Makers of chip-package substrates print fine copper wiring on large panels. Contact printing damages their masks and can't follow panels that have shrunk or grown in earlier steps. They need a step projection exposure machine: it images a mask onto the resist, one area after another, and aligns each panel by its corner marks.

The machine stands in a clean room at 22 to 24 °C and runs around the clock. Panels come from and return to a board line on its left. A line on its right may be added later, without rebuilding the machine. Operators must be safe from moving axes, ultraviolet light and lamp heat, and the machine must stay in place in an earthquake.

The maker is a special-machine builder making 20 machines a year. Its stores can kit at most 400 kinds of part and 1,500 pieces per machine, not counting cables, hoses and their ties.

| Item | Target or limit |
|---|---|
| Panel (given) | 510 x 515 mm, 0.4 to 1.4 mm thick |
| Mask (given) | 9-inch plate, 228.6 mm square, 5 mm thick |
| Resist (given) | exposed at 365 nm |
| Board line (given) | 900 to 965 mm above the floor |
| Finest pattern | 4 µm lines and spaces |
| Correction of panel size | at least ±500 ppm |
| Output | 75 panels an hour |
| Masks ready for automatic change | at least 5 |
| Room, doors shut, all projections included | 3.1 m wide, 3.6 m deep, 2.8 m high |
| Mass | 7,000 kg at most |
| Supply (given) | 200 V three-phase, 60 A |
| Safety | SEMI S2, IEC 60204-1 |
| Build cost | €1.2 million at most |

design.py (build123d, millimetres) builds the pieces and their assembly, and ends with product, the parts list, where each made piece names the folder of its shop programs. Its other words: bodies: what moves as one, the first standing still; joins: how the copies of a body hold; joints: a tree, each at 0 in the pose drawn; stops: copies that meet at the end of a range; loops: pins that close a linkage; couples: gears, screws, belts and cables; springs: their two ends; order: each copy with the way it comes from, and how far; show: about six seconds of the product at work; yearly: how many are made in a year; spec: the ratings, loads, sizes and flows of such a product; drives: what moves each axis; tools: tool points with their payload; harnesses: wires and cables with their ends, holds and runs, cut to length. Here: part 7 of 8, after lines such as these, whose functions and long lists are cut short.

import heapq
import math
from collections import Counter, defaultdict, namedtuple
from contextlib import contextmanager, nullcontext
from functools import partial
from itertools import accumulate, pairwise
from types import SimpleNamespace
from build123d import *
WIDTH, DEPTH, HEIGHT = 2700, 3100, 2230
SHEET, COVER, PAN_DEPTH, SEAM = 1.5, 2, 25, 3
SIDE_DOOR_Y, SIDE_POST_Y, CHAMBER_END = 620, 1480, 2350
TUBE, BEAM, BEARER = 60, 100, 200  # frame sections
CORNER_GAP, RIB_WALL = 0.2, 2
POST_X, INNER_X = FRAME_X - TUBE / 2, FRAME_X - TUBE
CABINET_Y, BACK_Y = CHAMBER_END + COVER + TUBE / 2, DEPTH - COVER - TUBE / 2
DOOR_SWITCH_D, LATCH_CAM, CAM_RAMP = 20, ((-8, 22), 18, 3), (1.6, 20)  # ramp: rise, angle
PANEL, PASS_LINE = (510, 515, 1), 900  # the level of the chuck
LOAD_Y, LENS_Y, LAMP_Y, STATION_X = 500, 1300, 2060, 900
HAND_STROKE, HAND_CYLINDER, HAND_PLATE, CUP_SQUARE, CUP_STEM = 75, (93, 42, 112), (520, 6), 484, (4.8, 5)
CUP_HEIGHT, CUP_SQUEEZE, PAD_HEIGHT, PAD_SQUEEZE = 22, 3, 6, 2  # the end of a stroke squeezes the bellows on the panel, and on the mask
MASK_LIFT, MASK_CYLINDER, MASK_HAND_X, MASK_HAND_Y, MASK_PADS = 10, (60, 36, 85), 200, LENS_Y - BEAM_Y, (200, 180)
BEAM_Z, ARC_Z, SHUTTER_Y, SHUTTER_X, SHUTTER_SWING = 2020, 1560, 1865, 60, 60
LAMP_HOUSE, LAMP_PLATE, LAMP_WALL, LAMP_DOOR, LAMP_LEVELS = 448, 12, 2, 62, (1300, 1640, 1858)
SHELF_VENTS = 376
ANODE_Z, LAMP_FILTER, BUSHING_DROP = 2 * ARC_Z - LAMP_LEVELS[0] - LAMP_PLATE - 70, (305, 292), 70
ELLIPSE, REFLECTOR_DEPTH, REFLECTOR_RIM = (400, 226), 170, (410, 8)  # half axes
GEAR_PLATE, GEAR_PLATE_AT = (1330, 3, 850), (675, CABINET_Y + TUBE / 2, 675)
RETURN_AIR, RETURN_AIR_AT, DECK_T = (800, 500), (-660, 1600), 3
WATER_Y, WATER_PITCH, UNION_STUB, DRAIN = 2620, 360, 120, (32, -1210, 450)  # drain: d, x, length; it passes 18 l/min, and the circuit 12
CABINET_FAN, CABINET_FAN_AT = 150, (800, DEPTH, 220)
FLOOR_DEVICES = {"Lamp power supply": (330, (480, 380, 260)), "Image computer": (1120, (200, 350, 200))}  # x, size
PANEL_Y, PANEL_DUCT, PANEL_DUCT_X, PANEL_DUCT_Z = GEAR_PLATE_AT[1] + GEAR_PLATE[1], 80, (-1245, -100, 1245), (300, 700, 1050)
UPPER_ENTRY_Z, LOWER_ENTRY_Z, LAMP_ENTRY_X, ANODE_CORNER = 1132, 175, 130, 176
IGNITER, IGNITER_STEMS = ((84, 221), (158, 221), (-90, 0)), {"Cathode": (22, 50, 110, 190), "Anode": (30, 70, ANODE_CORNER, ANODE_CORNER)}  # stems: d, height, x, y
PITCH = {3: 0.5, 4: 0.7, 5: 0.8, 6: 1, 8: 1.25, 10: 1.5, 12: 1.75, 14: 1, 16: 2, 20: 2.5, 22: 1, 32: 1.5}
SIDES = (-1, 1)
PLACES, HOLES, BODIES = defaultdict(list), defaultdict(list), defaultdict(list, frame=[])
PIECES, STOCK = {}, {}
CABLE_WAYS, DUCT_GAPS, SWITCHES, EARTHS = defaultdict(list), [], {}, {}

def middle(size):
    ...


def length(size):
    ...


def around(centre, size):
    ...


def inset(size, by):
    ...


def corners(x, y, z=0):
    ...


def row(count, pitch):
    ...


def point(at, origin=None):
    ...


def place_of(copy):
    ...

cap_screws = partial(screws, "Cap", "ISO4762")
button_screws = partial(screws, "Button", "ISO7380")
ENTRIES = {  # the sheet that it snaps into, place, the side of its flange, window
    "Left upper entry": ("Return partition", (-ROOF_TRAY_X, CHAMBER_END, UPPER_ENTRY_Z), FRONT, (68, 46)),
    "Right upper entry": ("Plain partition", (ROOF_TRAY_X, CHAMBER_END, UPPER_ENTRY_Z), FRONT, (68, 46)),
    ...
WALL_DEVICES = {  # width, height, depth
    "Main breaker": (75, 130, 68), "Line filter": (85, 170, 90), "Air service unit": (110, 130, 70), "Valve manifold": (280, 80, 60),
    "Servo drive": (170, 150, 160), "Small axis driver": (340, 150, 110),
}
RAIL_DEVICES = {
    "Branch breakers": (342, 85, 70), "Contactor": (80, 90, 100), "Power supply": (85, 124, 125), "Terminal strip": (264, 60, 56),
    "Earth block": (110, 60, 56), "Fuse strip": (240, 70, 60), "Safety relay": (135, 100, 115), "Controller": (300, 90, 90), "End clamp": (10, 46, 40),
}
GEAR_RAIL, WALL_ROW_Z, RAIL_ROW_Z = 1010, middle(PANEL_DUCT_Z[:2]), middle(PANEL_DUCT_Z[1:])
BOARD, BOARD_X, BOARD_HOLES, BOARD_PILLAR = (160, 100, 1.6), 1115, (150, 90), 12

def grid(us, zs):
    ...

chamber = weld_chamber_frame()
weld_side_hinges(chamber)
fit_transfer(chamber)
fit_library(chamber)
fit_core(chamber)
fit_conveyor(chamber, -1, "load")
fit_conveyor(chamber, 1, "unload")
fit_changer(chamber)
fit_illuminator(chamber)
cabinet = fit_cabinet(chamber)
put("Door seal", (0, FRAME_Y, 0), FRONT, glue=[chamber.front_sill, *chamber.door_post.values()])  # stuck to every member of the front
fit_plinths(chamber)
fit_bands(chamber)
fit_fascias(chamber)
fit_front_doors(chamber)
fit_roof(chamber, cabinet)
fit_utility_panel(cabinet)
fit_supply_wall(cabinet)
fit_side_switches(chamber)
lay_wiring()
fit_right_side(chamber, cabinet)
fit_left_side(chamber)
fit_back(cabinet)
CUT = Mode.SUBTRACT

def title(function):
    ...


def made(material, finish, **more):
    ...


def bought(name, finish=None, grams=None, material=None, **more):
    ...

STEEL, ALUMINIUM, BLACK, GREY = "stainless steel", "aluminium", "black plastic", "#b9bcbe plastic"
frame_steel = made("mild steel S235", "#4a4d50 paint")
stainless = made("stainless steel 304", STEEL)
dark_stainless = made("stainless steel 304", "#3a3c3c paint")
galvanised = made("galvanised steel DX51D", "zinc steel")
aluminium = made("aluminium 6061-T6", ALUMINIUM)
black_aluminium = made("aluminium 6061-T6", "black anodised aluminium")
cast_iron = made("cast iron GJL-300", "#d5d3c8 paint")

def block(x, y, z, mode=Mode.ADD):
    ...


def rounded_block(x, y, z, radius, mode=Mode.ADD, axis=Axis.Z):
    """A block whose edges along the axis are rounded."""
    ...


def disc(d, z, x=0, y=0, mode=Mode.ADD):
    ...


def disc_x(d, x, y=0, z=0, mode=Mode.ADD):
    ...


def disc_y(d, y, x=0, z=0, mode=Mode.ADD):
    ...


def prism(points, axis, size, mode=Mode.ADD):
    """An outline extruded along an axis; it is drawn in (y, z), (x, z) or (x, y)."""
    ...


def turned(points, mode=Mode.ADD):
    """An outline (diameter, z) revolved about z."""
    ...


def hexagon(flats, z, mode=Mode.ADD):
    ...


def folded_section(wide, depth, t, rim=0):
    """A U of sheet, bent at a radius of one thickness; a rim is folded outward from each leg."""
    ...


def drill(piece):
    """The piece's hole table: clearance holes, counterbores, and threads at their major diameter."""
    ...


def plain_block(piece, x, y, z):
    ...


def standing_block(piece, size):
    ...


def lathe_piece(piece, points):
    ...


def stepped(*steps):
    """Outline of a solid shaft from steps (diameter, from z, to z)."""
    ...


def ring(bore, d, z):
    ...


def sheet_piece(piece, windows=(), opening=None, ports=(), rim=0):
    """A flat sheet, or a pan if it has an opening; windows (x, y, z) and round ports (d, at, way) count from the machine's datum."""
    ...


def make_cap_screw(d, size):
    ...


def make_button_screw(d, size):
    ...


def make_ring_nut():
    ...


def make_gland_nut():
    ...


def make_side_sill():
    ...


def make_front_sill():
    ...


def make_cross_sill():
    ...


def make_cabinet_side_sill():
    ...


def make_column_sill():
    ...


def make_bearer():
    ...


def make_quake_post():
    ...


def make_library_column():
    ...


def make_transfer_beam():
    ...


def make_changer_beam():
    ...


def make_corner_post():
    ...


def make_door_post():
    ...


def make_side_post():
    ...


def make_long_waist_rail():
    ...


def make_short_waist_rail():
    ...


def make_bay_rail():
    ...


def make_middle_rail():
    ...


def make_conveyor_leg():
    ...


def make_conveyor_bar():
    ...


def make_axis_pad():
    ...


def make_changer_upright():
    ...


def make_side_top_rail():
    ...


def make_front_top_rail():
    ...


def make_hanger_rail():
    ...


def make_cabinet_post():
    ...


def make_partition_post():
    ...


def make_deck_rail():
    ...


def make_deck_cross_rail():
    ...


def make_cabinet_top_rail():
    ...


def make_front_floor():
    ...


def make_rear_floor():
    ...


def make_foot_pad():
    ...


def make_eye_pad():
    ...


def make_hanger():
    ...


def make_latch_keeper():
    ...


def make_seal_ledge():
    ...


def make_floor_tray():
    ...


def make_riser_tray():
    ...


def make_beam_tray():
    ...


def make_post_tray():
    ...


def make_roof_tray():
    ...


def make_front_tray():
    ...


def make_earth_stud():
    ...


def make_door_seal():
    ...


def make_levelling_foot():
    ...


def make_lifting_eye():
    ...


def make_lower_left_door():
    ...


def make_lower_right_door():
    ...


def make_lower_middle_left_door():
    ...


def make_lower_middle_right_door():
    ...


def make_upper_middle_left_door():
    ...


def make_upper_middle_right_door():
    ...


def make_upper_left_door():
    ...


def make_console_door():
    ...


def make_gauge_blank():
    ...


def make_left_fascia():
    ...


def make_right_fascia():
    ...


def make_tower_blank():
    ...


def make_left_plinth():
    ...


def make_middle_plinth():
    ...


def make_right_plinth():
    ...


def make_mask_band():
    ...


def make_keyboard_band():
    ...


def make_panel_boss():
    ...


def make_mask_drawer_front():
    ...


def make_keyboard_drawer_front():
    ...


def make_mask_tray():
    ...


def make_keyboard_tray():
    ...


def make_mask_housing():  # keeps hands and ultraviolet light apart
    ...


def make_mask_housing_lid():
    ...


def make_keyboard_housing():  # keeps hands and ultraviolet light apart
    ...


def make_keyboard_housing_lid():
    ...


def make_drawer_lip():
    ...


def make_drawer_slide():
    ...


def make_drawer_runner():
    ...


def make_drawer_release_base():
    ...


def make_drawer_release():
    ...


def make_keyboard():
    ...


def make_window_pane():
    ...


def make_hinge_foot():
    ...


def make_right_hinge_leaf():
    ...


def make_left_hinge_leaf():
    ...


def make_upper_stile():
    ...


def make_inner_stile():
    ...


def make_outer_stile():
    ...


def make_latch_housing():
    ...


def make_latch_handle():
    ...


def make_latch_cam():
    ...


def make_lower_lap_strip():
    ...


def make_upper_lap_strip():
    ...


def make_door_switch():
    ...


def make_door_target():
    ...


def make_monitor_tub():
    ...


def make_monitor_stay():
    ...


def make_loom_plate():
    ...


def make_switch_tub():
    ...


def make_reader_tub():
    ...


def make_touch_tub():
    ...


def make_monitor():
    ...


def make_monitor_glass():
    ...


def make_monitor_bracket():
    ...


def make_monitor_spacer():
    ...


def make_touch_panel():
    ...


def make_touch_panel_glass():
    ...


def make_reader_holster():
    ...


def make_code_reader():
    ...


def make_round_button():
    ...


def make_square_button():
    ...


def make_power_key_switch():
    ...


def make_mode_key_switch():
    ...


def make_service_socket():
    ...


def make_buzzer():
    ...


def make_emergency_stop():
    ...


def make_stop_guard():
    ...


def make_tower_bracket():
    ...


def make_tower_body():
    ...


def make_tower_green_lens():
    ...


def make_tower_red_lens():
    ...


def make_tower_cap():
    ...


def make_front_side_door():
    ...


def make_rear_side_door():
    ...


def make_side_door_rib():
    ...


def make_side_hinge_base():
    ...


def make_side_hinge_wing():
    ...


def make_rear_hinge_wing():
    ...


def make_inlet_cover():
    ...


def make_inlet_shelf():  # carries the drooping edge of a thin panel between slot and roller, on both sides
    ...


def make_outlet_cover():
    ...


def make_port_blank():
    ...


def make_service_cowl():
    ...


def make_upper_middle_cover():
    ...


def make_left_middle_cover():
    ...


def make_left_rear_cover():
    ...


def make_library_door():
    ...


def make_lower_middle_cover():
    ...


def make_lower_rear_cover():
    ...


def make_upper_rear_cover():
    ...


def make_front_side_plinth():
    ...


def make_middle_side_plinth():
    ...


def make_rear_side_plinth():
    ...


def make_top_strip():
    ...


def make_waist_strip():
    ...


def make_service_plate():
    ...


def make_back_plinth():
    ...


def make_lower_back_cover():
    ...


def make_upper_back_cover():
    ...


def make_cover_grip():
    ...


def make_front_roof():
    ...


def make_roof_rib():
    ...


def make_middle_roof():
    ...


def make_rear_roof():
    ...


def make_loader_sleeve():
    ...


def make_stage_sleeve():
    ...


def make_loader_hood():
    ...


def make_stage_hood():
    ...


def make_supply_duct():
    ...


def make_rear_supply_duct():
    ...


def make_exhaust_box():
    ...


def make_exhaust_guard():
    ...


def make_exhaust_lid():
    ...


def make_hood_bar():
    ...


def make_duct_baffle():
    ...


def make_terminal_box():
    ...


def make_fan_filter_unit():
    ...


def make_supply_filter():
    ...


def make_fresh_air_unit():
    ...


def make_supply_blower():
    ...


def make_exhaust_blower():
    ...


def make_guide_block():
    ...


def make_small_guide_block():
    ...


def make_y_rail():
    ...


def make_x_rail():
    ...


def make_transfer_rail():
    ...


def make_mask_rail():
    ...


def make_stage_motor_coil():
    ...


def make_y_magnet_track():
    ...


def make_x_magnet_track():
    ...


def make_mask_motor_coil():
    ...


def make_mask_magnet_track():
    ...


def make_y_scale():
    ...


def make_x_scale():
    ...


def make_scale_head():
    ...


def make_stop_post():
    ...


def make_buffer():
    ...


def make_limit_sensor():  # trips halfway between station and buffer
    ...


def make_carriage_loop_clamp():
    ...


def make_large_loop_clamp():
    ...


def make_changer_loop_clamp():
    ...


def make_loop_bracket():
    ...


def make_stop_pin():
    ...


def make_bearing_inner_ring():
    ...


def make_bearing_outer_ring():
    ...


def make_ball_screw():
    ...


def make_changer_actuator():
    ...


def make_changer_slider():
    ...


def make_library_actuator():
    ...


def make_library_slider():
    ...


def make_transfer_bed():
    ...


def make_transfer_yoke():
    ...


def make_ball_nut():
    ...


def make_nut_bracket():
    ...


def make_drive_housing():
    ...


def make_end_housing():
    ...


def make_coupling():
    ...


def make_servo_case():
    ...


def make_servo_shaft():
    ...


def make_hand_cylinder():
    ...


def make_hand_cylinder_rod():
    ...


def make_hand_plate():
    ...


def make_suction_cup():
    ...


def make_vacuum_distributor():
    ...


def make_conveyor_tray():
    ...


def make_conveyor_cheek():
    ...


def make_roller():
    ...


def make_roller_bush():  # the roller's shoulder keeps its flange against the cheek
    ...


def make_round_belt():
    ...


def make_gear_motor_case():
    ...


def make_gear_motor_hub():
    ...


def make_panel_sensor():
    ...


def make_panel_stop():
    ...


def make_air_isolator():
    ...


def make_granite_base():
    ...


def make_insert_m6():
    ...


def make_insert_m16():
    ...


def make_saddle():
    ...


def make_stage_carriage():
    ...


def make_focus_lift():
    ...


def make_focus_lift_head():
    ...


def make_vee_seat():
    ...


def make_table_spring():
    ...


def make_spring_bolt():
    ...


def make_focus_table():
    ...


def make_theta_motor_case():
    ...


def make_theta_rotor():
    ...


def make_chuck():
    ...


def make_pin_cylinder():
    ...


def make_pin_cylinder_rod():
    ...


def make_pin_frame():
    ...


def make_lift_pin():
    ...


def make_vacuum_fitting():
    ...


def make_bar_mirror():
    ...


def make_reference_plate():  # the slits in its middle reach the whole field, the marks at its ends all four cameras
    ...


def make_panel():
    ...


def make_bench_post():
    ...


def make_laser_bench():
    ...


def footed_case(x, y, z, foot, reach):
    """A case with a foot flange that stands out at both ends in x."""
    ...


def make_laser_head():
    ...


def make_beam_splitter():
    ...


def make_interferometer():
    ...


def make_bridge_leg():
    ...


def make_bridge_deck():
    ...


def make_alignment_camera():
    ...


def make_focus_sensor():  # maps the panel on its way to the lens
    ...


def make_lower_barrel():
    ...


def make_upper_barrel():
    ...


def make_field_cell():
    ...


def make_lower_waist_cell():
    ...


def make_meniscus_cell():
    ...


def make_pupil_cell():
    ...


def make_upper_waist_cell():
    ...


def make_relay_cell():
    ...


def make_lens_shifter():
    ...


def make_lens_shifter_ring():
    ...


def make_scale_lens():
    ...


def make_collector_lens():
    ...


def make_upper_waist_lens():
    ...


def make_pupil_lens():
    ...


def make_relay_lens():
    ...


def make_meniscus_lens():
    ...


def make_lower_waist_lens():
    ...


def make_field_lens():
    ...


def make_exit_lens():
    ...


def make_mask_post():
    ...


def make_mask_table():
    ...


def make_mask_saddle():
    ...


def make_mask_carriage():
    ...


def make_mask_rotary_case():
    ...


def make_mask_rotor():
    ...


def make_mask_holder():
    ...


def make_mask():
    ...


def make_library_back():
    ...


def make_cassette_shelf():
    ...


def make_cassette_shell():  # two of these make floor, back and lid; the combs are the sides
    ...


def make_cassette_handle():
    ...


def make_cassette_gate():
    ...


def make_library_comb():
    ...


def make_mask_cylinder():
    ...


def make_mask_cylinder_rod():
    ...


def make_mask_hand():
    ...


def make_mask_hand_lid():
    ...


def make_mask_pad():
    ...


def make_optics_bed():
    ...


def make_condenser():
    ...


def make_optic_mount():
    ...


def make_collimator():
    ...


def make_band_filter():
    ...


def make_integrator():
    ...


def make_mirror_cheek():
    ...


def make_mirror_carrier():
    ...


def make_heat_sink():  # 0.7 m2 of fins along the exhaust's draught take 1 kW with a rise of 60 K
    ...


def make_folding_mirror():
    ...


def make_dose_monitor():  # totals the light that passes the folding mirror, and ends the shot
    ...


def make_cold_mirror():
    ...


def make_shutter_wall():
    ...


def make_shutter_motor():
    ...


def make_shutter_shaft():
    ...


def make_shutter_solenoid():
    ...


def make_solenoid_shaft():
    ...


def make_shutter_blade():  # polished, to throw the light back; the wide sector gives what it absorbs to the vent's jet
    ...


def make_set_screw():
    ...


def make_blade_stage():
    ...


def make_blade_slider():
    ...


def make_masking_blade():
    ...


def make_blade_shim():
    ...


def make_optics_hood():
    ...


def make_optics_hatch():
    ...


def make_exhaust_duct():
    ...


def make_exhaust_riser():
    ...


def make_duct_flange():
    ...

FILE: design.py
def lamp_plate(piece, openings):
    with BuildPart() as part:
        rounded_block(LAMP_HOUSE, LAMP_HOUSE, (0, LAMP_PLATE), LAMP_WALL + 2)
        for d, x, y in openings:
            disc(d, (0, LAMP_PLATE), x, y, CUT)
        drill(piece)
    return part.part


def lamp_channel(piece, side, depth, skirt=4):
    outside = LAMP_HOUSE + 2 * LAMP_WALL
    with BuildPart() as part:
        prism([(side * (outside / 2 - v), u, *radius) for u, v, *radius in folded_section(outside, depth, LAMP_WALL)], "z", (-skirt, LAMP_LEVELS[2] + LAMP_PLATE - LAMP_LEVELS[0]))
        drill(piece)
    return part.part


@black_aluminium
def make_lamp_house_lid():
    return lamp_plate("Lamp house lid", [(250, 0, 0)])


@black_aluminium
def make_reflector_shelf():
    return lamp_plate("Reflector shelf", [(384, 0, 0), *[(56, x, y) for x, y, _ in corners(SHELF_VENTS, SHELF_VENTS)[:3]]])


@black_aluminium
def make_lamp_house_floor():
    return lamp_plate("Lamp house floor", [(80, x, y) for x, y, _ in corners(180, 180)])


@made("aluminium 5052-H32", "black anodised aluminium")
def make_lamp_house_wall():
    return lamp_channel("Lamp house wall", -1, LAMP_HOUSE + 2 * LAMP_WALL - LAMP_DOOR - CORNER_GAP)


@made("aluminium 5052-H32", "black anodised aluminium")
def make_lamp_house_door():
    return lamp_channel("Lamp house door", 1, LAMP_DOOR, DOOR_SWITCH_D + 5)


@bought("series igniter 40 kV, 150 A, in an earthed metal case, with bypass capacitor and alumina output stems", ALUMINIUM, 2400)
def make_igniter():
    with BuildPart() as part:
        rounded_block(*IGNITER, 4)
        rounded_block(around(LAMP_ENTRY_X, 60), around(IGNITER[1][1], 90), (IGNITER[2][0], -30), 4)  # terminal box
        for d, high, x, y in IGNITER_STEMS.values():
            disc(d, (0, high), x, y)
        drill("Igniter")
    return part.part


@bought("thermal cut-out 110 C, 24 V, break contact, M5 stud", "nickel", 9)
def make_lamp_thermostat():
    return lathe_piece("Lamp thermostat", stepped((5, -6, 0), (10, 0, 3), (17, 3, 18)))


@bought("differential pressure switch 24 V, closed from 80 to 300 Pa, M12 nose", BLACK, 60)
def make_airflow_switch():  # it opens if the fan stops or the filter clogs
    return lathe_piece("Airflow switch", [(0, 0), (5, 0), (5, -10), *stepped((12, -10, 0), (40, 0, 30))[1:]])


@bought("alumina lead-through 40 kV pulse, 150 A, M22 neck, copper core tapped M8, with screw terminal", "white plastic", 330, "alumina")
def make_anode_bushing():
    top = ANODE_Z - LAMP_LEVELS[1] - LAMP_PLATE
    return lathe_piece("Anode bushing", stepped((20, -BUSHING_DROP, -LAMP_PLATE), (22, -LAMP_PLATE, 0), (32, 0, top)))


@bought("bare nickel-plated copper braid 50 mm2, with two lugs M8", "nickel", 150, "copper")
def make_anode_braid():  # its arch keeps all force off the lamp's seal
    reach = ANODE_CORNER * math.sqrt(2)
    arch = [(-12, 0), (25, 0, 30), (reach / 2, 25, 200), (reach - 25, 0, 30), (reach + 12, 0)]
    with BuildPart() as part:
        prism(arch + [(x, z + 2, *radius) for x, z, *radius in arch[::-1]], "y", 25)
        drill("Anode braid")
    return part.part


@bought("elliptical reflector 370, coated glass", "chrome", 2600, "glass")
def make_reflector():
    (a, b), (rim, thick) = ELLIPSE, REFLECTOR_RIM
    centre = thick - REFLECTOR_DEPTH + a
    with BuildPart() as part:
        with BuildSketch(Plane.XZ):
            with Locations((0, centre)):
                Ellipse(b + 6, a + 6)
            Rectangle(rim / 2, thick, align=Align.MIN)
            with Locations((0, centre)):
                Ellipse(b, a, mode=CUT)
            with Locations((45, thick)):
                Rectangle(rim, a, align=(Align.MIN, Align.MAX), mode=Mode.INTERSECT)
        revolve(axis=Axis.Z)
    return part.part


@black_aluminium
def make_reflector_ring():
    (rim, thick), play = REFLECTOR_RIM, 0.4  # it keeps the glass without pressing on it
    return lathe_piece("Reflector ring", [(rim + play, 0), (rim + 30, 0), (rim + 30, thick + 4), (rim - 24, thick + 4), (rim - 24, thick + play), (rim + play, thick + play)])


@bought("three-axis lamp adjuster with insulated socket and locks", STEEL, 1200)
def make_lamp_adjuster():
    with BuildPart() as part:
        footed_case(80, 80, 42, 8, 16)
        disc(44, (42, 70))
        disc_x(14, (-75, 0), 22, 26)
        disc_y(14, (0, 75), 22, 26)
        disc_y(14, (0, 75), -22, 26)
        drill("Lamp adjuster")
    return part.part


LAMP_UNIT, ARC_HEIGHT = "mercury short-arc lamp 50 V 5000 W", ARC_Z - LAMP_LEVELS[0] - LAMP_PLATE - 70


@bought(LAMP_UNIT, "nickel", 280)
def make_lamp_cathode():
    return lathe_piece("Lamp cathode", [*stepped((14, -15, 0), (32, 0, 40), (8, 40, ARC_HEIGHT - 14))[:-1], (1, ARC_HEIGHT - 3), (0, ARC_HEIGHT - 3)])


@bought(LAMP_UNIT, "nickel", 520)
def make_lamp_anode():
    top = 2 * ARC_HEIGHT
    return lathe_piece("Lamp anode", stepped((22, ARC_HEIGHT + 3, ARC_HEIGHT + 30), (8, ARC_HEIGHT + 30, top - 40), (32, top - 40, top)))


@bought(LAMP_UNIT, "clear", 350, "glass")
def make_lamp_bulb():
    seals = (40, 2 * ARC_HEIGHT - 40)
    with BuildPart() as part:
        disc(26, seals)
        with Locations((0, 0, ARC_HEIGHT)):
            Sphere(42)
            Sphere(39, mode=CUT)
        disc(8, seals, mode=CUT)
    return part.part


@bought("V-bank carbon and HEPA filter 305 x 305 x 292, 180 Pa at 10 m3/min", "#eeeeea plastic", 5500)
def make_lamp_air_filter():
    side, deep = LAMP_FILTER
    with BuildPart() as part:
        block(side, side, (-deep, 0))
        for z in ((-deep, 8 - deep), (-8, 0)):
            block(268, 268, z, CUT)
        drill("Lamp air filter")
    return part.part


# ================================================================ pieces: rear cabinet
@stainless
def make_return_partition():
    return sheet_piece("Return partition", [(around(RETURN_AIR_AT[0], RETURN_AIR[0]), around(CHAMBER_END, 10), around(RETURN_AIR_AT[1], RETURN_AIR[1]))])


@stainless
def make_plain_partition():
    return sheet_piece("Plain partition")


def cabinet_deck(piece):
    return sheet_piece(piece, [(around(x, TUBE + 1), around(y, TUBE + 1), (0, HEIGHT)) for x, y in grid(row(3, POST_X), (CABINET_Y, BACK_Y))])


@frame_steel
def make_plenum_floor():
    return cabinet_deck("Plenum floor")


@frame_steel
def make_cabinet_floor():
    return cabinet_deck("Cabinet floor")


def cable_entry(piece):
    """A rubber plate with a flange on one side of the sheet and a barb on the other; it grips each cable in a hole of its own."""
    (x, y), thick = ENTRIES[piece][3], STOCK[piece]
    with BuildPart() as part:
        rounded_block(x + 8, y + 8, (0, 3), 8)
        rounded_block(x, y, (-thick, 0), 4)
        rounded_block(x + 1.2, y + 1.2, (-thick - 2, -thick), 4.6)
        drill(piece)
    return part.part


entry_plate = bought("split snap-in cable entry plate, EPDM", "black rubber", material="rubber EPDM")


@entry_plate
def make_left_upper_entry():
    return cable_entry("Left upper entry")


@entry_plate
def make_right_upper_entry():
    return cable_entry("Right upper entry")


@entry_plate
def make_left_lower_entry():
    return cable_entry("Left lower entry")


@entry_plate
def make_right_lower_entry():
    return cable_entry("Right lower entry")


@entry_plate
def make_lamp_entry():
    return cable_entry("Lamp entry")


@entry_plate
def make_plenum_entry():
    return cable_entry("Plenum entry")


@entry_plate
def make_roof_entry():
    return cable_entry("Roof entry")


@entry_plate
def make_console_entry():
    return cable_entry("Console entry")


@bought("water coil 4 kW with trim heater 200 V 2000 W, thermostat and thermal fuse", ALUMINIUM, 22000)
def make_air_coil():
    x, y = RETURN_AIR
    with BuildPart() as part:
        block(x + 50, y + 50, (0, 110))
        with GridLocations(x / 25, 0, 25, 1):
            block(x / 25 - 2, y, (0, 110), CUT)
        for v in row(4, 120):
            disc_x(16, x + 10, v, 55)
            disc_x(12, x + 36, v, 55, CUT)
        for side, v in zip((-1, 1, -1), row(3, 120)):  # return bends
            disc_y(14, around(v, 136), side * (x / 2 + 12), 55, CUT)
        for v in row(2, WATER_PITCH):
            disc(20, (110, 140), x / 2 + 12, v)
            disc(8, (55, 140), x / 2 + 12, v, CUT)
        drill("Air coil")
    return part.part


@stainless
def make_drip_tray():
    x, y, z = STOCK["Drip tray"]
    with BuildPart() as part:
        prism([(u, v - z / 2, *radius) for u, v, *radius in folded_section(y, z, SHEET)], "x", x)
    return part.part


@stainless
def make_tray_end():
    return sheet_piece("Tray end")


@stainless
def make_drain_pipe():
    d, _, long = DRAIN
    return lathe_piece("Drain pipe", ring(d - 2 * SHEET, d, (0, long)))


def union_stub():
    turned([(8, -28), (20, -28), (20, -14), (22, -14), (22, 0), (27, 0), (27, 6), (20, 6), (20, UNION_STUB), (8, UNION_STUB)])


@bought("long bulkhead union M22 for 12 mm hose", STEEL, 260, "stainless steel 316")
def make_bulkhead_union():
    with BuildPart() as part:
        union_stub()
    return part.part


@bought("solenoid water valve 24 V 8 W, shut without current, on a bulkhead stub M22", STEEL, 620, "stainless steel 316")
def make_water_valve():  # the leak sensor shuts it
    with BuildPart() as part:
        union_stub()
        block(36, 36, (UNION_STUB - 50, UNION_STUB - 10))
        disc_y(32, (0, 62), z=UNION_STUB - 30)
        disc(8, (0, UNION_STUB), mode=CUT)
    return part.part


@bought("spring check valve for water, opens outward at 0.1 bar, on a bulkhead stub M22", STEEL, 430, "stainless steel 316")
def make_check_valve():  # it keeps the site's return main from feeding a leak
    with BuildPart() as part:
        union_stub()
        hexagon(30, (UNION_STUB - 65, UNION_STUB - 15))
        disc(8, (0, UNION_STUB), mode=CUT)
    return part.part


@bought("optical leak sensor 24 V", "#3f6fb5 plastic", 30)
def make_leak_sensor():
    return lathe_piece("Leak sensor", [(0, 0), (36, 0), (36, 14, 3), (0, 14)])


@galvanised
def make_power_plate():
    return plain_block("Power plate", GEAR_PLATE[0], GEAR_PLATE[2], (-GEAR_PLATE[1], 0))


@galvanised
def make_control_plate():
    return plain_block("Control plate", GEAR_PLATE[0], GEAR_PLATE[2], (-GEAR_PLATE[1], 0))


@bought("top-hat rail 35 x 7.5, IEC 60715", "zinc steel", 290)
def make_device_rail():
    half = [(13.5, 0), (13.5, 6.5), (17.5, 6.5), (17.5, 7.5), (12.5, 7.5), (12.5, 1)]
    with BuildPart() as part:
        prism(half + [(-u, v) for u, v in half[::-1]], "x", GEAR_RAIL)
        drill("Device rail")
    return part.part


@bought("slotted wiring duct 80 x 80, cut and butted", GREY, 6500, "PVC")
def make_wiring_duct():
    xs, zs, half = PANEL_DUCT_X, PANEL_DUCT_Z, PANEL_DUCT / 2

    def rectangle(x, z):
        return Pos(middle(x), middle(z)) * Face.make_rect(length(x), length(z))

    bays = [rectangle(inset(x, half), inset(z, half)) for x in pairwise(xs) for z in pairwise(zs)]
    fingers = [rectangle(around(x, 38), around(z + s * (half - 1), 2)) for x in range(xs[0] + 95, xs[-1] - 90, 50) for z in zs for s in SIDES
               if abs(x - xs[1]) > 90 and not any(level == z and side == s and abs(x - u) < 28 for u, level, side in DUCT_GAPS)]
    fingers += [rectangle(around(x + s * (half - 1), 2), around(z, 38)) for x in xs for s in SIDES for low, high in pairwise(zs) for z in range(low + 100, high - 90, 50)]
    with BuildPart() as part:
        with BuildSketch(Plane.XZ):
            add(rectangle(inset((xs[0], xs[-1]), -half), inset((zs[0], zs[-1]), -half)))
            add(bays, mode=CUT)
        extrude(amount=-2)
        with BuildSketch(Plane.XZ):
            add(fingers)  # a finger is broken out where wires leave
        extrude(amount=-PANEL_DUCT)
        drill("Wiring duct")
    return part.part


def device_case(size, base):
    """A case with a terminal shoulder above and below its face."""
    wide, high, deep = size
    block(wide, high, (base, 0.7 * deep))
    rounded_block(wide, 0.55 * high, (base, deep), 2)


def toggles(wide, deep, pitch=17):
    with GridLocations(pitch, 0, int(wide // pitch), 1):
        block(pitch - 7, (2, 10), (deep, deep + 9))


def terminal_seams(wide, deep, pitch=12):
    with GridLocations(pitch, 0, int(wide // pitch) - 1, 1):
        block(1, 50, (deep - 4, deep), CUT)


def modules(wide, deep):
    terminal_seams(wide, deep, 30)
    with GridLocations(30, 0, int(wide // 30), 1):
        block(18, (8, 20), (deep - 1, deep), CUT)


def keypad(wide, deep):
    block(60, (10, 30), (deep - 1, deep), CUT)
    with GridLocations(16, 0, 4, 1):
        block(10, (-6, 2), (deep, deep + 2))
    for y in (-32, -24, -16):
        block(wide - 30, around(y, 3), (deep - 3, deep), CUT)


def valves(wide, deep):
    with GridLocations(wide / 12, 0, 10, 1):
        block(wide / 12 - 4, 40, (deep, deep + 22))


def knob_and_gauge(wide, deep):
    disc(34, (deep, deep + 30), -wide / 4)
    disc(44, (deep, deep + 18), wide / 4)
    disc(38, (deep + 15, deep + 18), wide / 4, mode=CUT)


def wall_device(piece, face=None):
    wide, high, deep = WALL_DEVICES[piece]
    with BuildPart() as part:
        block(wide, high + 24, (0, 3))
        device_case(WALL_DEVICES[piece], 0)
        if face:
            face(wide, deep)
        drill(piece)
    return part.part


def rail_device(piece, face=None):
    wide, _, deep = RAIL_DEVICES[piece]
    with BuildPart() as part:
        device_case(RAIL_DEVICES[piece], 7.5)
        if face:
            face(wide, deep)
        for s in SIDES:
            prism([(s * u, v) for u, v in ((17.5, 7.5), (17.5, 6.5), (16.9, 6.5), (17.9, 3), (19, 3), (19, 7.5))], "x", wide)  # spring catch
        drill(piece)
    return part.part


def floor_device(piece):
    """A case on the cabinet's floor, with its air outlet toward the back."""
    x, y, z = FLOOR_DEVICES[piece][1]
    with BuildPart() as part:
        footed_case(x, y, z, 3, 20)
        for level in row(8, z / 12):
            block(x - 60, (y / 2 - 4, y / 2), around(z / 2 + level, 6), CUT)
        drill(piece)
    return part.part


@bought("main circuit breaker 200 V 60 A, three poles", GREY, 900)
def make_main_breaker():
    return wall_device("Main breaker", partial(toggles, pitch=25))


@bought("line filter 200 V 60 A", GREY, 2400)
def make_line_filter():
    return wall_device("Line filter")


@bought("filter regulator 0.7 MPa with pressure switch", GREY, 900)
def make_air_service_unit():
    return wall_device("Air service unit", knob_and_gauge)


@bought("manifold of ten solenoid valves 24 V, with vacuum switches and safe enable", GREY, 1400)
def make_valve_manifold():
    return wall_device("Valve manifold", valves)


@bought("three-axis servo drive 200 V 1500 W with safe stop 1, safe torque off and dynamic brake", GREY, 3200)
def make_servo_drive():
    return wall_device("Servo drive", keypad)


@bought("sixteen-axis motor driver 24 V with safe torque off", GREY, 2400)
def make_small_axis_driver():
    return wall_device("Small axis driver", keypad)


@bought("set of branch circuit breakers 200 V: 20 A and 2 x 10 A three poles, 16 A, 8 A and 3 x 6 A two poles", GREY, 1400)
def make_branch_breakers():
    return rail_device("Branch breakers", toggles)


@bought("contactor 65 A with mirror contact, coil 24 V", GREY, 600)
def make_contactor():
    return rail_device("Contactor")


@bought("power supply 200 V to 24 V 480 W", GREY, 1300)
def make_power_supply():
    return rail_device("Power supply")


@bought("strip of 48 spring terminals with jumpers and earth terminals", GREY, 450)
def make_terminal_strip():
    return rail_device("Terminal strip", terminal_seams)


@bought("block of ten earth terminals", "#9fc43a plastic", 300)
def make_earth_block():
    return rail_device("Earth block", partial(terminal_seams, pitch=11))


@bought("24 V distributor with twelve fuses, 1 to 10 A", GREY, 400)
def make_fuse_strip():
    return rail_device("Fuse strip", partial(toggles, pitch=20))


@bought("screw end clip for top-hat rail", GREY, 15)
def make_end_clamp():
    return rail_device("End clamp")

@bought("lockable main isolator switch 200 V 63 A, three poles and earth terminal", "#c8281e plastic", 420)
def make_main_switch():
    with BuildPart() as part:
        rounded_block(76, 80, (-76, 0), 4)
        disc(38, (0, 14))
        rounded_block(12, 36, (14, 28), 4)
        drill("Main switch")
    return part.part


@bought("snap-in filter fan 24 V 20 W, 250 m3/h", GREY, 800)
def make_cabinet_fan():
    with BuildPart() as part:
        rounded_block(CABINET_FAN + 24, CABINET_FAN + 24, (0, 6), 6)
        block(CABINET_FAN - 8, CABINET_FAN, (-60, 0))
        disc(CABINET_FAN - 14, (-60, 0), mode=CUT)
        with GridLocations(0, 10, 1, 12):
            block(CABINET_FAN - 20, 6, (0, 6), CUT)
        disc(44, (-55, 0))
        with PolarLocations(42, 7):
            block(46, 3, (-50, -25))
        for s in SIDES:
            prism([(s * (CABINET_FAN / 2 + u), v) for u, v in ((0, 0), (0, -COVER), (0.6, -COVER), (-0.4, -14), (-1.2, -14), (-1.2, 0))], "y", 30)  # spring catch
    return part.part


@bought("safety relay 24 V, two channels, separate outputs for stop and guards, instant and delayed 0.2 s", GREY, 300)
def make_safety_relay():
    return rail_device("Safety relay", modules)


@bought("motion controller 24 V with inputs and outputs", GREY, 1100)
def make_controller():
    return rail_device("Controller", modules)


@bought("lamp power supply 200 V 5500 W with two-channel safety inhibit", GREY, 32000)
def make_lamp_power_supply():
    return floor_device("Lamp power supply")


@bought("image processing computer 200 V 300 W", BLACK, 8000)
def make_image_computer():
    return floor_device("Image computer")


@bought("hexagon pillar M3 x 12, male and female", "nickel", 2)
def make_board_pillar():
    with BuildPart() as part:
        hexagon(5.5, (0, 12))
        disc(3, (-3, 0))
        drill("Board pillar")
    return part.part


@made("FR4", "green plastic")
def make_interlock_board():
    return standing_block("Interlock board", BOARD)


@bought("cable gland M32", GREY, 35)
def make_mains_gland():
    return lathe_piece("Mains gland", [(21, -14), (32, -14), (32, 0), (42, 0), (42, 8), (36, 8), (36, 30, 5), (21, 30)])


# ================================================================ assembly
def placed(make):
    shape = make()
    return [place * shape for place in PLACES[title(make)]]


def placed_screws(make, d, size):
    shape = make(d, size)
    return [place * shape for place in PLACES[f"{title(make)} M{d}x{size}"]]


if __name__ == "__main__":
    assembly = Compound(children=[
        *placed(make_ring_nut),  # Ring nut
        *placed(make_gland_nut),  # Gland nut
        *placed(make_side_sill),  # Side sill
        *placed(make_front_sill),  # Front sill
        *placed(make_cross_sill),  # Cross sill
        *placed(make_cabinet_side_sill),  # Cabinet side sill
        *placed(make_column_sill),  # Column sill
        *placed(make_bearer),  # Bearer
        *placed(make_quake_post),  # Quake post
        *placed(make_library_column),  # Library column
        *placed(make_transfer_beam),  # Transfer beam
        *placed(make_changer_beam),  # Changer beam
        *placed(make_corner_post),  # Corner post
        *placed(make_door_post),  # Door post
        *placed(make_side_post),  # Side post
        *placed(make_long_waist_rail),  # Long waist rail
        *placed(make_short_waist_rail),  # Short waist rail
        *placed(make_bay_rail),  # Bay rail
        *placed(make_middle_rail),  # Middle rail
        *placed(make_conveyor_leg),  # Conveyor leg
        *placed(make_conveyor_bar),  # Conveyor bar
        *placed(make_axis_pad),  # Axis pad
        *placed(make_changer_upright),  # Changer upright
        *placed(make_side_top_rail),  # Side top rail
        *placed(make_front_top_rail),  # Front top rail
        *placed(make_hanger_rail),  # Hanger rail
        *placed(make_cabinet_post),  # Cabinet post
        *placed(make_partition_post),  # Partition post
        *placed(make_deck_rail),  # Deck rail
        *placed(make_deck_cross_rail),  # Deck cross rail
        *placed(make_cabinet_top_rail),  # Cabinet top rail
        *placed(make_front_floor),  # Front floor
        *placed(make_rear_floor),  # Rear floor
        *placed(make_foot_pad),  # Foot pad
        *placed(make_eye_pad),  # Eye pad
        *placed(make_hanger),  # Hanger
        *placed(make_latch_keeper),  # Latch keeper
        *placed(make_seal_ledge),  # Seal ledge
        *placed(make_floor_tray),  # Floor tray
        *placed(make_riser_tray),  # Riser tray
        *placed(make_beam_tray),  # Beam tray
        *placed(make_post_tray),  # Post tray
        *placed(make_roof_tray),  # Roof tray
        *placed(make_front_tray),  # Front tray
        *placed(make_earth_stud),  # Earth stud
        *placed(make_door_seal),  # Door seal
        *placed(make_levelling_foot),  # Levelling foot
        *placed(make_lifting_eye),  # Lifting eye
        *placed(make_lower_left_door),  # Lower left door
        *placed(make_lower_right_door),  # Lower right door
        *placed(make_lower_middle_left_door),  # Lower middle left door
        *placed(make_lower_middle_right_door),  # Lower middle right door
        *placed(make_upper_middle_left_door),  # Upper middle left door
        *placed(make_upper_middle_right_door),  # Upper middle right door
        *placed(make_upper_left_door),  # Upper left door
        *placed(make_console_door),  # Console door
        *placed(make_gauge_blank),  # Gauge blank
        *placed(make_left_fascia),  # Left fascia
        *placed(make_right_fascia),  # Right fascia
        *placed(make_tower_blank),  # Tower blank
        *placed(make_left_plinth),  # Left plinth
        *placed(make_middle_plinth),  # Middle plinth
        *placed(make_right_plinth),  # Right plinth
        *placed(make_mask_band),  # Mask band
        *placed(make_keyboard_band),  # Keyboard band
        *placed(make_panel_boss),  # Panel boss
        *placed(make_mask_drawer_front),  # Mask drawer front
        *placed(make_keyboard_drawer_front),  # Keyboard drawer front
        *placed(make_mask_tray),  # Mask tray
        *placed(make_keyboard_tray),  # Keyboard tray
        *placed(make_mask_housing),  # Mask housing
        *placed(make_mask_housing_lid),  # Mask housing lid
        *placed(make_keyboard_housing),  # Keyboard housing
        *placed(make_keyboard_housing_lid),  # Keyboard housing lid
        *placed(make_drawer_lip),  # Drawer lip
        *placed(make_drawer_slide),  # Drawer slide
        *placed(make_drawer_runner),  # Drawer runner
        *placed(make_drawer_release_base),  # Drawer release base
        *placed(make_drawer_release),  # Drawer release
        *placed(make_keyboard),  # Keyboard
        *placed(make_window_pane),  # Window pane
        *placed(make_hinge_foot),  # Hinge foot
        *placed(make_right_hinge_leaf),  # Right hinge leaf
        *placed(make_left_hinge_leaf),  # Left hinge leaf
        *placed(make_upper_stile),  # Upper stile
        *placed(make_inner_stile),  # Inner stile
        *placed(make_outer_stile),  # Outer stile
        *placed(make_latch_housing),  # Latch housing
        *placed(make_latch_handle),  # Latch handle
        *placed(make_latch_cam),  # Latch cam
        *placed(make_lower_lap_strip),  # Lower lap strip
        *placed(make_upper_lap_strip),  # Upper lap strip
        *placed(make_door_switch),  # Door switch
        *placed(make_door_target),  # Door target
        *placed(make_monitor_tub),  # Monitor tub
        *placed(make_monitor_stay),  # Monitor stay
        *placed(make_loom_plate),  # Loom plate
        *placed(make_switch_tub),  # Switch tub
        *placed(make_reader_tub),  # Reader tub
        *placed(make_touch_tub),  # Touch tub
        *placed(make_monitor),  # Monitor
        *placed(make_monitor_glass),  # Monitor glass
        *placed(make_monitor_bracket),  # Monitor bracket
        *placed(make_monitor_spacer),  # Monitor spacer
        *placed(make_touch_panel),  # Touch panel
        *placed(make_touch_panel_glass),  # Touch panel glass
        *placed(make_reader_holster),  # Reader holster
        *placed(make_code_reader),  # Code reader
        *placed(make_round_button),  # Round button
        *placed(make_square_button),  # Square button
        *placed(make_power_key_switch),  # Power key switch
        *placed(make_mode_key_switch),  # Mode key switch
        *placed(make_service_socket),  # Service socket
        *placed(make_buzzer),  # Buzzer
        *placed(make_emergency_stop),  # Emergency stop
        *placed(make_stop_guard),  # Stop guard
        *placed(make_tower_bracket),  # Tower bracket
        *placed(make_tower_body),  # Tower body
        *placed(make_tower_green_lens),  # Tower green lens
        *placed(make_tower_red_lens),  # Tower red lens
        *placed(make_tower_cap),  # Tower cap
        *placed(make_front_side_door),  # Front side door
        *placed(make_rear_side_door),  # Rear side door
        *placed(make_side_door_rib),  # Side door rib
        *placed(make_side_hinge_base),  # Side hinge base
        *placed(make_side_hinge_wing),  # Side hinge wing
        *placed(make_rear_hinge_wing),  # Rear hinge wing
        *placed(make_inlet_cover),  # Inlet cover
        *placed(make_inlet_shelf),  # Inlet shelf
        *placed(make_outlet_cover),  # Outlet cover
        *placed(make_port_blank),  # Port blank
        *placed(make_service_cowl),  # Service cowl
        *placed(make_upper_middle_cover),  # Upper middle cover
        *placed(make_left_middle_cover),  # Left middle cover
        *placed(make_left_rear_cover),  # Left rear cover
        *placed(make_library_door),  # Library door
        *placed(make_lower_middle_cover),  # Lower middle cover
        *placed(make_lower_rear_cover),  # Lower rear cover
        *placed(make_upper_rear_cover),  # Upper rear cover
        *placed(make_front_side_plinth),  # Front side plinth
        *placed(make_middle_side_plinth),  # Middle side plinth
        *placed(make_rear_side_plinth),  # Rear side plinth
        *placed(make_top_strip),  # Top strip
        *placed(make_waist_strip),  # Waist strip
        *placed(make_service_plate),  # Service plate
        *placed(make_back_plinth),  # Back plinth
        *placed(make_lower_back_cover),  # Lower back cover
        *placed(make_upper_back_cover),  # Upper back cover
        *placed(make_cover_grip),  # Cover grip
        *placed(make_front_roof),  # Front roof
        *placed(make_roof_rib),  # Roof rib
        *placed(make_middle_roof),  # Middle roof
        *placed(make_rear_roof),  # Rear roof
        *placed(make_loader_sleeve),  # Loader sleeve
        *placed(make_stage_sleeve),  # Stage sleeve
        *placed(make_loader_hood),  # Loader hood
        *placed(make_stage_hood),  # Stage hood
        *placed(make_supply_duct),  # Supply duct
        *placed(make_rear_supply_duct),  # Rear supply duct
        *placed(make_exhaust_box),  # Exhaust box
        *placed(make_exhaust_guard),  # Exhaust guard
        *placed(make_exhaust_lid),  # Exhaust lid
        *placed(make_hood_bar),  # Hood bar
        *placed(make_duct_baffle),  # Duct baffle
        *placed(make_terminal_box),  # Terminal box
        *placed(make_fan_filter_unit),  # Fan filter unit
        *placed(make_supply_filter),  # Supply filter
        *placed(make_fresh_air_unit),  # Fresh air unit
        *placed(make_supply_blower),  # Supply blower
        *placed(make_exhaust_blower),  # Exhaust blower
        *placed(make_guide_block),  # Guide block
        *placed(make_small_guide_block),  # Small guide block
        *placed(make_y_rail),  # Y rail
        *placed(make_x_rail),  # X rail
        *placed(make_transfer_rail),  # Transfer rail
        *placed(make_mask_rail),  # Mask rail
        *placed(make_stage_motor_coil),  # Stage motor coil
        *placed(make_y_magnet_track),  # Y magnet track
        *placed(make_x_magnet_track),  # X magnet track
        *placed(make_mask_motor_coil),  # Mask motor coil
        *placed(make_mask_magnet_track),  # Mask magnet track
        *placed(make_y_scale),  # Y scale
        *placed(make_x_scale),  # X scale
        *placed(make_scale_head),  # Scale head
        *placed(make_stop_post),  # Stop post
        *placed(make_buffer),  # Buffer
        *placed(make_limit_sensor),  # Limit sensor
        *placed(make_carriage_loop_clamp),  # Carriage loop clamp
        *placed(make_large_loop_clamp),  # Large loop clamp
        *placed(make_changer_loop_clamp),  # Changer loop clamp
        *placed(make_loop_bracket),  # Loop bracket
        *placed(make_stop_pin),  # Stop pin
        *placed(make_bearing_inner_ring),  # Bearing inner ring
        *placed(make_bearing_outer_ring),  # Bearing outer ring
        *placed(make_ball_screw),  # Ball screw
        *placed(make_changer_actuator),  # Changer actuator
        *placed(make_changer_slider),  # Changer slider
        *placed(make_library_actuator),  # Library actuator
        *placed(make_library_slider),  # Library slider
        *placed(make_transfer_bed),  # Transfer bed
        *placed(make_transfer_yoke),  # Transfer yoke
        *placed(make_ball_nut),  # Ball nut
        *placed(make_nut_bracket),  # Nut bracket
        *placed(make_drive_housing),  # Drive housing
        *placed(make_end_housing),  # End housing
        *placed(make_coupling),  # Coupling
        *placed(make_servo_case),  # Servo case
        *placed(make_servo_shaft),  # Servo shaft
        *placed(make_hand_cylinder),  # Hand cylinder
        *placed(make_hand_cylinder_rod),  # Hand cylinder rod
        *placed(make_hand_plate),  # Hand plate
        *placed(make_suction_cup),  # Suction cup
        *placed(make_vacuum_distributor),  # Vacuum distributor
        *placed(make_conveyor_tray),  # Conveyor tray
        *placed(make_conveyor_cheek),  # Conveyor cheek
        *placed(make_roller),  # Roller
        *placed(make_roller_bush),  # Roller bush
        *placed(make_round_belt),  # Round belt
        *placed(make_gear_motor_case),  # Gear motor case
        *placed(make_gear_motor_hub),  # Gear motor hub
        *placed(make_panel_sensor),  # Panel sensor
        *placed(make_panel_stop),  # Panel stop
        *placed(make_air_isolator),  # Air isolator
        *placed(make_granite_base),  # Granite base
        *placed(make_insert_m6),  # Insert m6
        *placed(make_insert_m16),  # Insert m16
        *placed(make_saddle),  # Saddle
        *placed(make_stage_carriage),  # Stage carriage
        *placed(make_focus_lift),  # Focus lift
        *placed(make_focus_lift_head),  # Focus lift head
        *placed(make_vee_seat),  # Vee seat
        *placed(make_table_spring),  # Table spring
        *placed(make_spring_bolt),  # Spring bolt
        *placed(make_focus_table),  # Focus table
        *placed(make_theta_motor_case),  # Theta motor case
        *placed(make_theta_rotor),  # Theta rotor
        *placed(make_chuck),  # Chuck
        *placed(make_pin_cylinder),  # Pin cylinder
        *placed(make_pin_cylinder_rod),  # Pin cylinder rod
        *placed(make_pin_frame),  # Pin frame
        *placed(make_lift_pin),  # Lift pin
        *placed(make_vacuum_fitting),  # Vacuum fitting
        *placed(make_bar_mirror),  # Bar mirror
        *placed(make_reference_plate),  # Reference plate
        *placed(make_panel),  # Panel
        *placed(make_bench_post),  # Bench post
        *placed(make_laser_bench),  # Laser bench
        *placed(make_laser_head),  # Laser head
        *placed(make_beam_splitter),  # Beam splitter
        *placed(make_interferometer),  # Interferometer
        *placed(make_bridge_leg),  # Bridge leg
        *placed(make_bridge_deck),  # Bridge deck
        *placed(make_alignment_camera),  # Alignment camera
        *placed(make_focus_sensor),  # Focus sensor
        *placed(make_lower_barrel),  # Lower barrel
        *placed(make_upper_barrel),  # Upper barrel
        *placed(make_field_cell),  # Field cell
        *placed(make_lower_waist_cell),  # Lower waist cell
        *placed(make_meniscus_cell),  # Meniscus cell
        *placed(make_pupil_cell),  # Pupil cell
        *placed(make_upper_waist_cell),  # Upper waist cell
        *placed(make_relay_cell),  # Relay cell
        *placed(make_lens_shifter),  # Lens shifter
        *placed(make_lens_shifter_ring),  # Lens shifter ring
        *placed(make_scale_lens),  # Scale lens
        *placed(make_collector_lens),  # Collector lens
        *placed(make_upper_waist_lens),  # Upper waist lens
        *placed(make_pupil_lens),  # Pupil lens
        *placed(make_relay_lens),  # Relay lens
        *placed(make_meniscus_lens),  # Meniscus lens
        *placed(make_lower_waist_lens),  # Lower waist lens
        *placed(make_field_lens),  # Field lens
        *placed(make_exit_lens),  # Exit lens
        *placed(make_mask_post),  # Mask post
        *placed(make_mask_table),  # Mask table
        *placed(make_mask_saddle),  # Mask saddle
        *placed(make_mask_carriage),  # Mask carriage
        *placed(make_mask_rotary_case),  # Mask rotary case
        *placed(make_mask_rotor),  # Mask rotor
        *placed(make_mask_holder),  # Mask holder
        *placed(make_mask),  # Mask
        *placed(make_library_back),  # Library back
        *placed(make_cassette_shelf),  # Cassette shelf
        *placed(make_cassette_shell),  # Cassette shell
        *placed(make_cassette_handle),  # Cassette handle
        *placed(make_cassette_gate),  # Cassette gate
        *placed(make_library_comb),  # Library comb
        *placed(make_mask_cylinder),  # Mask cylinder
        *placed(make_mask_cylinder_rod),  # Mask cylinder rod
        *placed(make_mask_hand),  # Mask hand
        *placed(make_mask_hand_lid),  # Mask hand lid
        *placed(make_mask_pad),  # Mask pad
        *placed(make_optics_bed),  # Optics bed
        *placed(make_condenser),  # Condenser
        *placed(make_optic_mount),  # Optic mount
        *placed(make_collimator),  # Collimator
        *placed(make_band_filter),  # Band filter
        *placed(make_integrator),  # Integrator
        *placed(make_mirror_cheek),  # Mirror cheek
        *placed(make_mirror_carrier),  # Mirror carrier
        *placed(make_heat_sink),  # Heat sink
        *placed(make_folding_mirror),  # Folding mirror
        *placed(make_dose_monitor),  # Dose monitor
        *placed(make_cold_mirror),  # Cold mirror
        *placed(make_shutter_wall),  # Shutter wall
        *placed(make_shutter_motor),  # Shutter motor
        *placed(make_shutter_shaft),  # Shutter shaft
        *placed(make_shutter_solenoid),  # Shutter solenoid
        *placed(make_solenoid_shaft),  # Solenoid shaft
        *placed(make_shutter_blade),  # Shutter blade
        *placed(make_set_screw),  # Set screw
        *placed(make_blade_stage),  # Blade stage
        *placed(make_blade_slider),  # Blade slider
        *placed(make_masking_blade),  # Masking blade
        *placed(make_blade_shim),  # Blade shim
        *placed(make_optics_hood),  # Optics hood
        *placed(make_optics_hatch),  # Optics hatch
        *placed(make_exhaust_duct),  # Exhaust duct
        *placed(make_exhaust_riser),  # Exhaust riser
        *placed(make_duct_flange),  # Duct flange
        *placed(make_lamp_house_lid),  # Lamp house lid
        *placed(make_reflector_shelf),  # Reflector shelf
        *placed(make_lamp_house_floor),  # Lamp house floor
        *placed(make_lamp_house_wall),  # Lamp house wall
        *placed(make_lamp_house_door),  # Lamp house door
        *placed(make_igniter),  # Igniter
        *placed(make_lamp_thermostat),  # Lamp thermostat
        *placed(make_airflow_switch),  # Airflow switch
        *placed(make_anode_bushing),  # Anode bushing
        *placed(make_anode_braid),  # Anode braid
        *placed(make_reflector),  # Reflector
        *placed(make_reflector_ring),  # Reflector ring
        *placed(make_lamp_adjuster),  # Lamp adjuster
        *placed(make_lamp_cathode),  # Lamp cathode
        *placed(make_lamp_anode),  # Lamp anode
        *placed(make_lamp_bulb),  # Lamp bulb
        *placed(make_lamp_air_filter),  # Lamp air filter
        *placed(make_return_partition),  # Return partition
        *placed(make_plain_partition),  # Plain partition
        *placed(make_plenum_floor),  # Plenum floor
        *placed(make_cabinet_floor),  # Cabinet floor
        *placed(make_left_upper_entry),  # Left upper entry
        *placed(make_right_upper_entry),  # Right upper entry
        *placed(make_left_lower_entry),  # Left lower entry
        *placed(make_right_lower_entry),  # Right lower entry
        *placed(make_lamp_entry),  # Lamp entry
        *placed(make_plenum_entry),  # Plenum entry
        *placed(make_roof_entry),  # Roof entry
        *placed(make_console_entry),  # Console entry
        *placed(make_air_coil),  # Air coil
        *placed(make_drip_tray),  # Drip tray
        *placed(make_tray_end),  # Tray end
        *placed(make_drain_pipe),  # Drain pipe
        *placed(make_bulkhead_union),  # Bulkhead union
        *placed(make_water_valve),  # Water valve
        *placed(make_check_valve),  # Check valve
        *placed(make_leak_sensor),  # Leak sensor
        *placed(make_power_plate),  # Power plate
        *placed(make_control_plate),  # Control plate
        *placed(make_device_rail),  # Device rail
        *placed(make_wiring_duct),  # Wiring duct
        *placed(make_main_breaker),  # Main breaker
        *placed(make_line_filter),  # Line filter
        *placed(make_air_service_unit),  # Air service unit
        *placed(make_valve_manifold),  # Valve manifold
        *placed(make_servo_drive),  # Servo drive
        *placed(make_small_axis_driver),  # Small axis driver
        *placed(make_branch_breakers),  # Branch breakers
        *placed(make_contactor),  # Contactor
        *placed(make_power_supply),  # Power supply
        *placed(make_terminal_strip),  # Terminal strip
        *placed(make_earth_block),  # Earth block
        *placed(make_fuse_strip),  # Fuse strip
        *placed(make_end_clamp),  # End clamp
        *placed(make_main_switch),  # Main switch
        *placed(make_cabinet_fan),  # Cabinet fan
        *placed(make_safety_relay),  # Safety relay
        *placed(make_controller),  # Controller
        *placed(make_lamp_power_supply),  # Lamp power supply
        *placed(make_image_computer),  # Image computer
        *placed(make_board_pillar),  # Board pillar
        *placed(make_interlock_board),  # Interlock board
        *placed(make_mains_gland),  # Mains gland
        *placed_screws(make_button_screw, 3, 6),  # Button screw M3x6
        *placed_screws(make_button_screw, 4, 6),  # Button screw M4x6
        *placed_screws(make_button_screw, 4, 10),  # Button screw M4x10
        *placed_screws(make_button_screw, 5, 8),  # Button screw M5x8
        *placed_screws(make_button_screw, 5, 20),  # Button screw M5x20
        *placed_screws(make_cap_screw, 3, 10),  # Cap screw M3x10
        *placed_screws(make_cap_screw, 4, 20),  # Cap screw M4x20
        *placed_screws(make_cap_screw, 4, 45),  # Cap screw M4x45
        *placed_screws(make_cap_screw, 5, 16),  # Cap screw M5x16
        *placed_screws(make_cap_screw, 5, 35),  # Cap screw M5x35
        *placed_screws(make_cap_screw, 6, 16),  # Cap screw M6x16
        *placed_screws(make_cap_screw, 6, 20),  # Cap screw M6x20
        *placed_screws(make_cap_screw, 6, 25),  # Cap screw M6x25
        *placed_screws(make_cap_screw, 8, 25),  # Cap screw M8x25
        *placed_screws(make_cap_screw, 10, 35),  # Cap screw M10x35
        *placed_screws(make_cap_screw, 12, 45),  # Cap screw M12x45
        *placed_screws(make_cap_screw, 16, 50),  # Cap screw M16x50
    ])


def with_threads(piece):
    """Bought pieces list their threads, and so do made pieces that screw into each other."""
    listed = "bought" in PIECES[piece] or piece in ("Mask post", "Bridge deck", "Lift pin", "Pin frame", "Bench post", "Panel stop", "Conveyor tray")
    threads = [{"male": h.kind == "stud", "d": h.d, "pitch": PITCH[h.d], "from": h.at, "to": tuple(Vector(h.at) + Vector(h.way) * h.depth)}
               for h in HOLES[piece] if listed and h.kind in ("tap", "stud")]
    return {**PIECES[piece], **({"threads": threads} if threads else {})}


def shot(x, y):
    return [{"move": {"stage x": x * PANEL[0] / 4, "stage y": LENS_Y - LOAD_Y + y * PANEL[1] / 4}, "seconds": 0.35},
            {"move": {"shutter": SHUTTER_SWING}, "seconds": 0.1}, {"move": {"shutter": 0}, "seconds": 0.1}]


def flow(medium, bar, bore, copy, inlet, outlet):
    return {"of": medium, "bar": bar, "bore": bore, "in": point(inlet, place_of(copy)), "out": point(outlet, place_of(copy))}


MIDDLE_DOORS = ("lower middle", "upper middle")
HANDS_DOWN = {"load hand": CUP_SQUEEZE - HAND_STROKE, "unload hand": CUP_SQUEEZE - HAND_STROKE, "mask hand": PAD_SQUEEZE - MASK_LIFT}  # to first touch
HANDS_UP = dict.fromkeys(HANDS_DOWN, 0)

product = {
    "name": "Step projection exposure system",
    "yearly": 20,
    "pieces": {piece: with_threads(piece) for piece in PIECES},
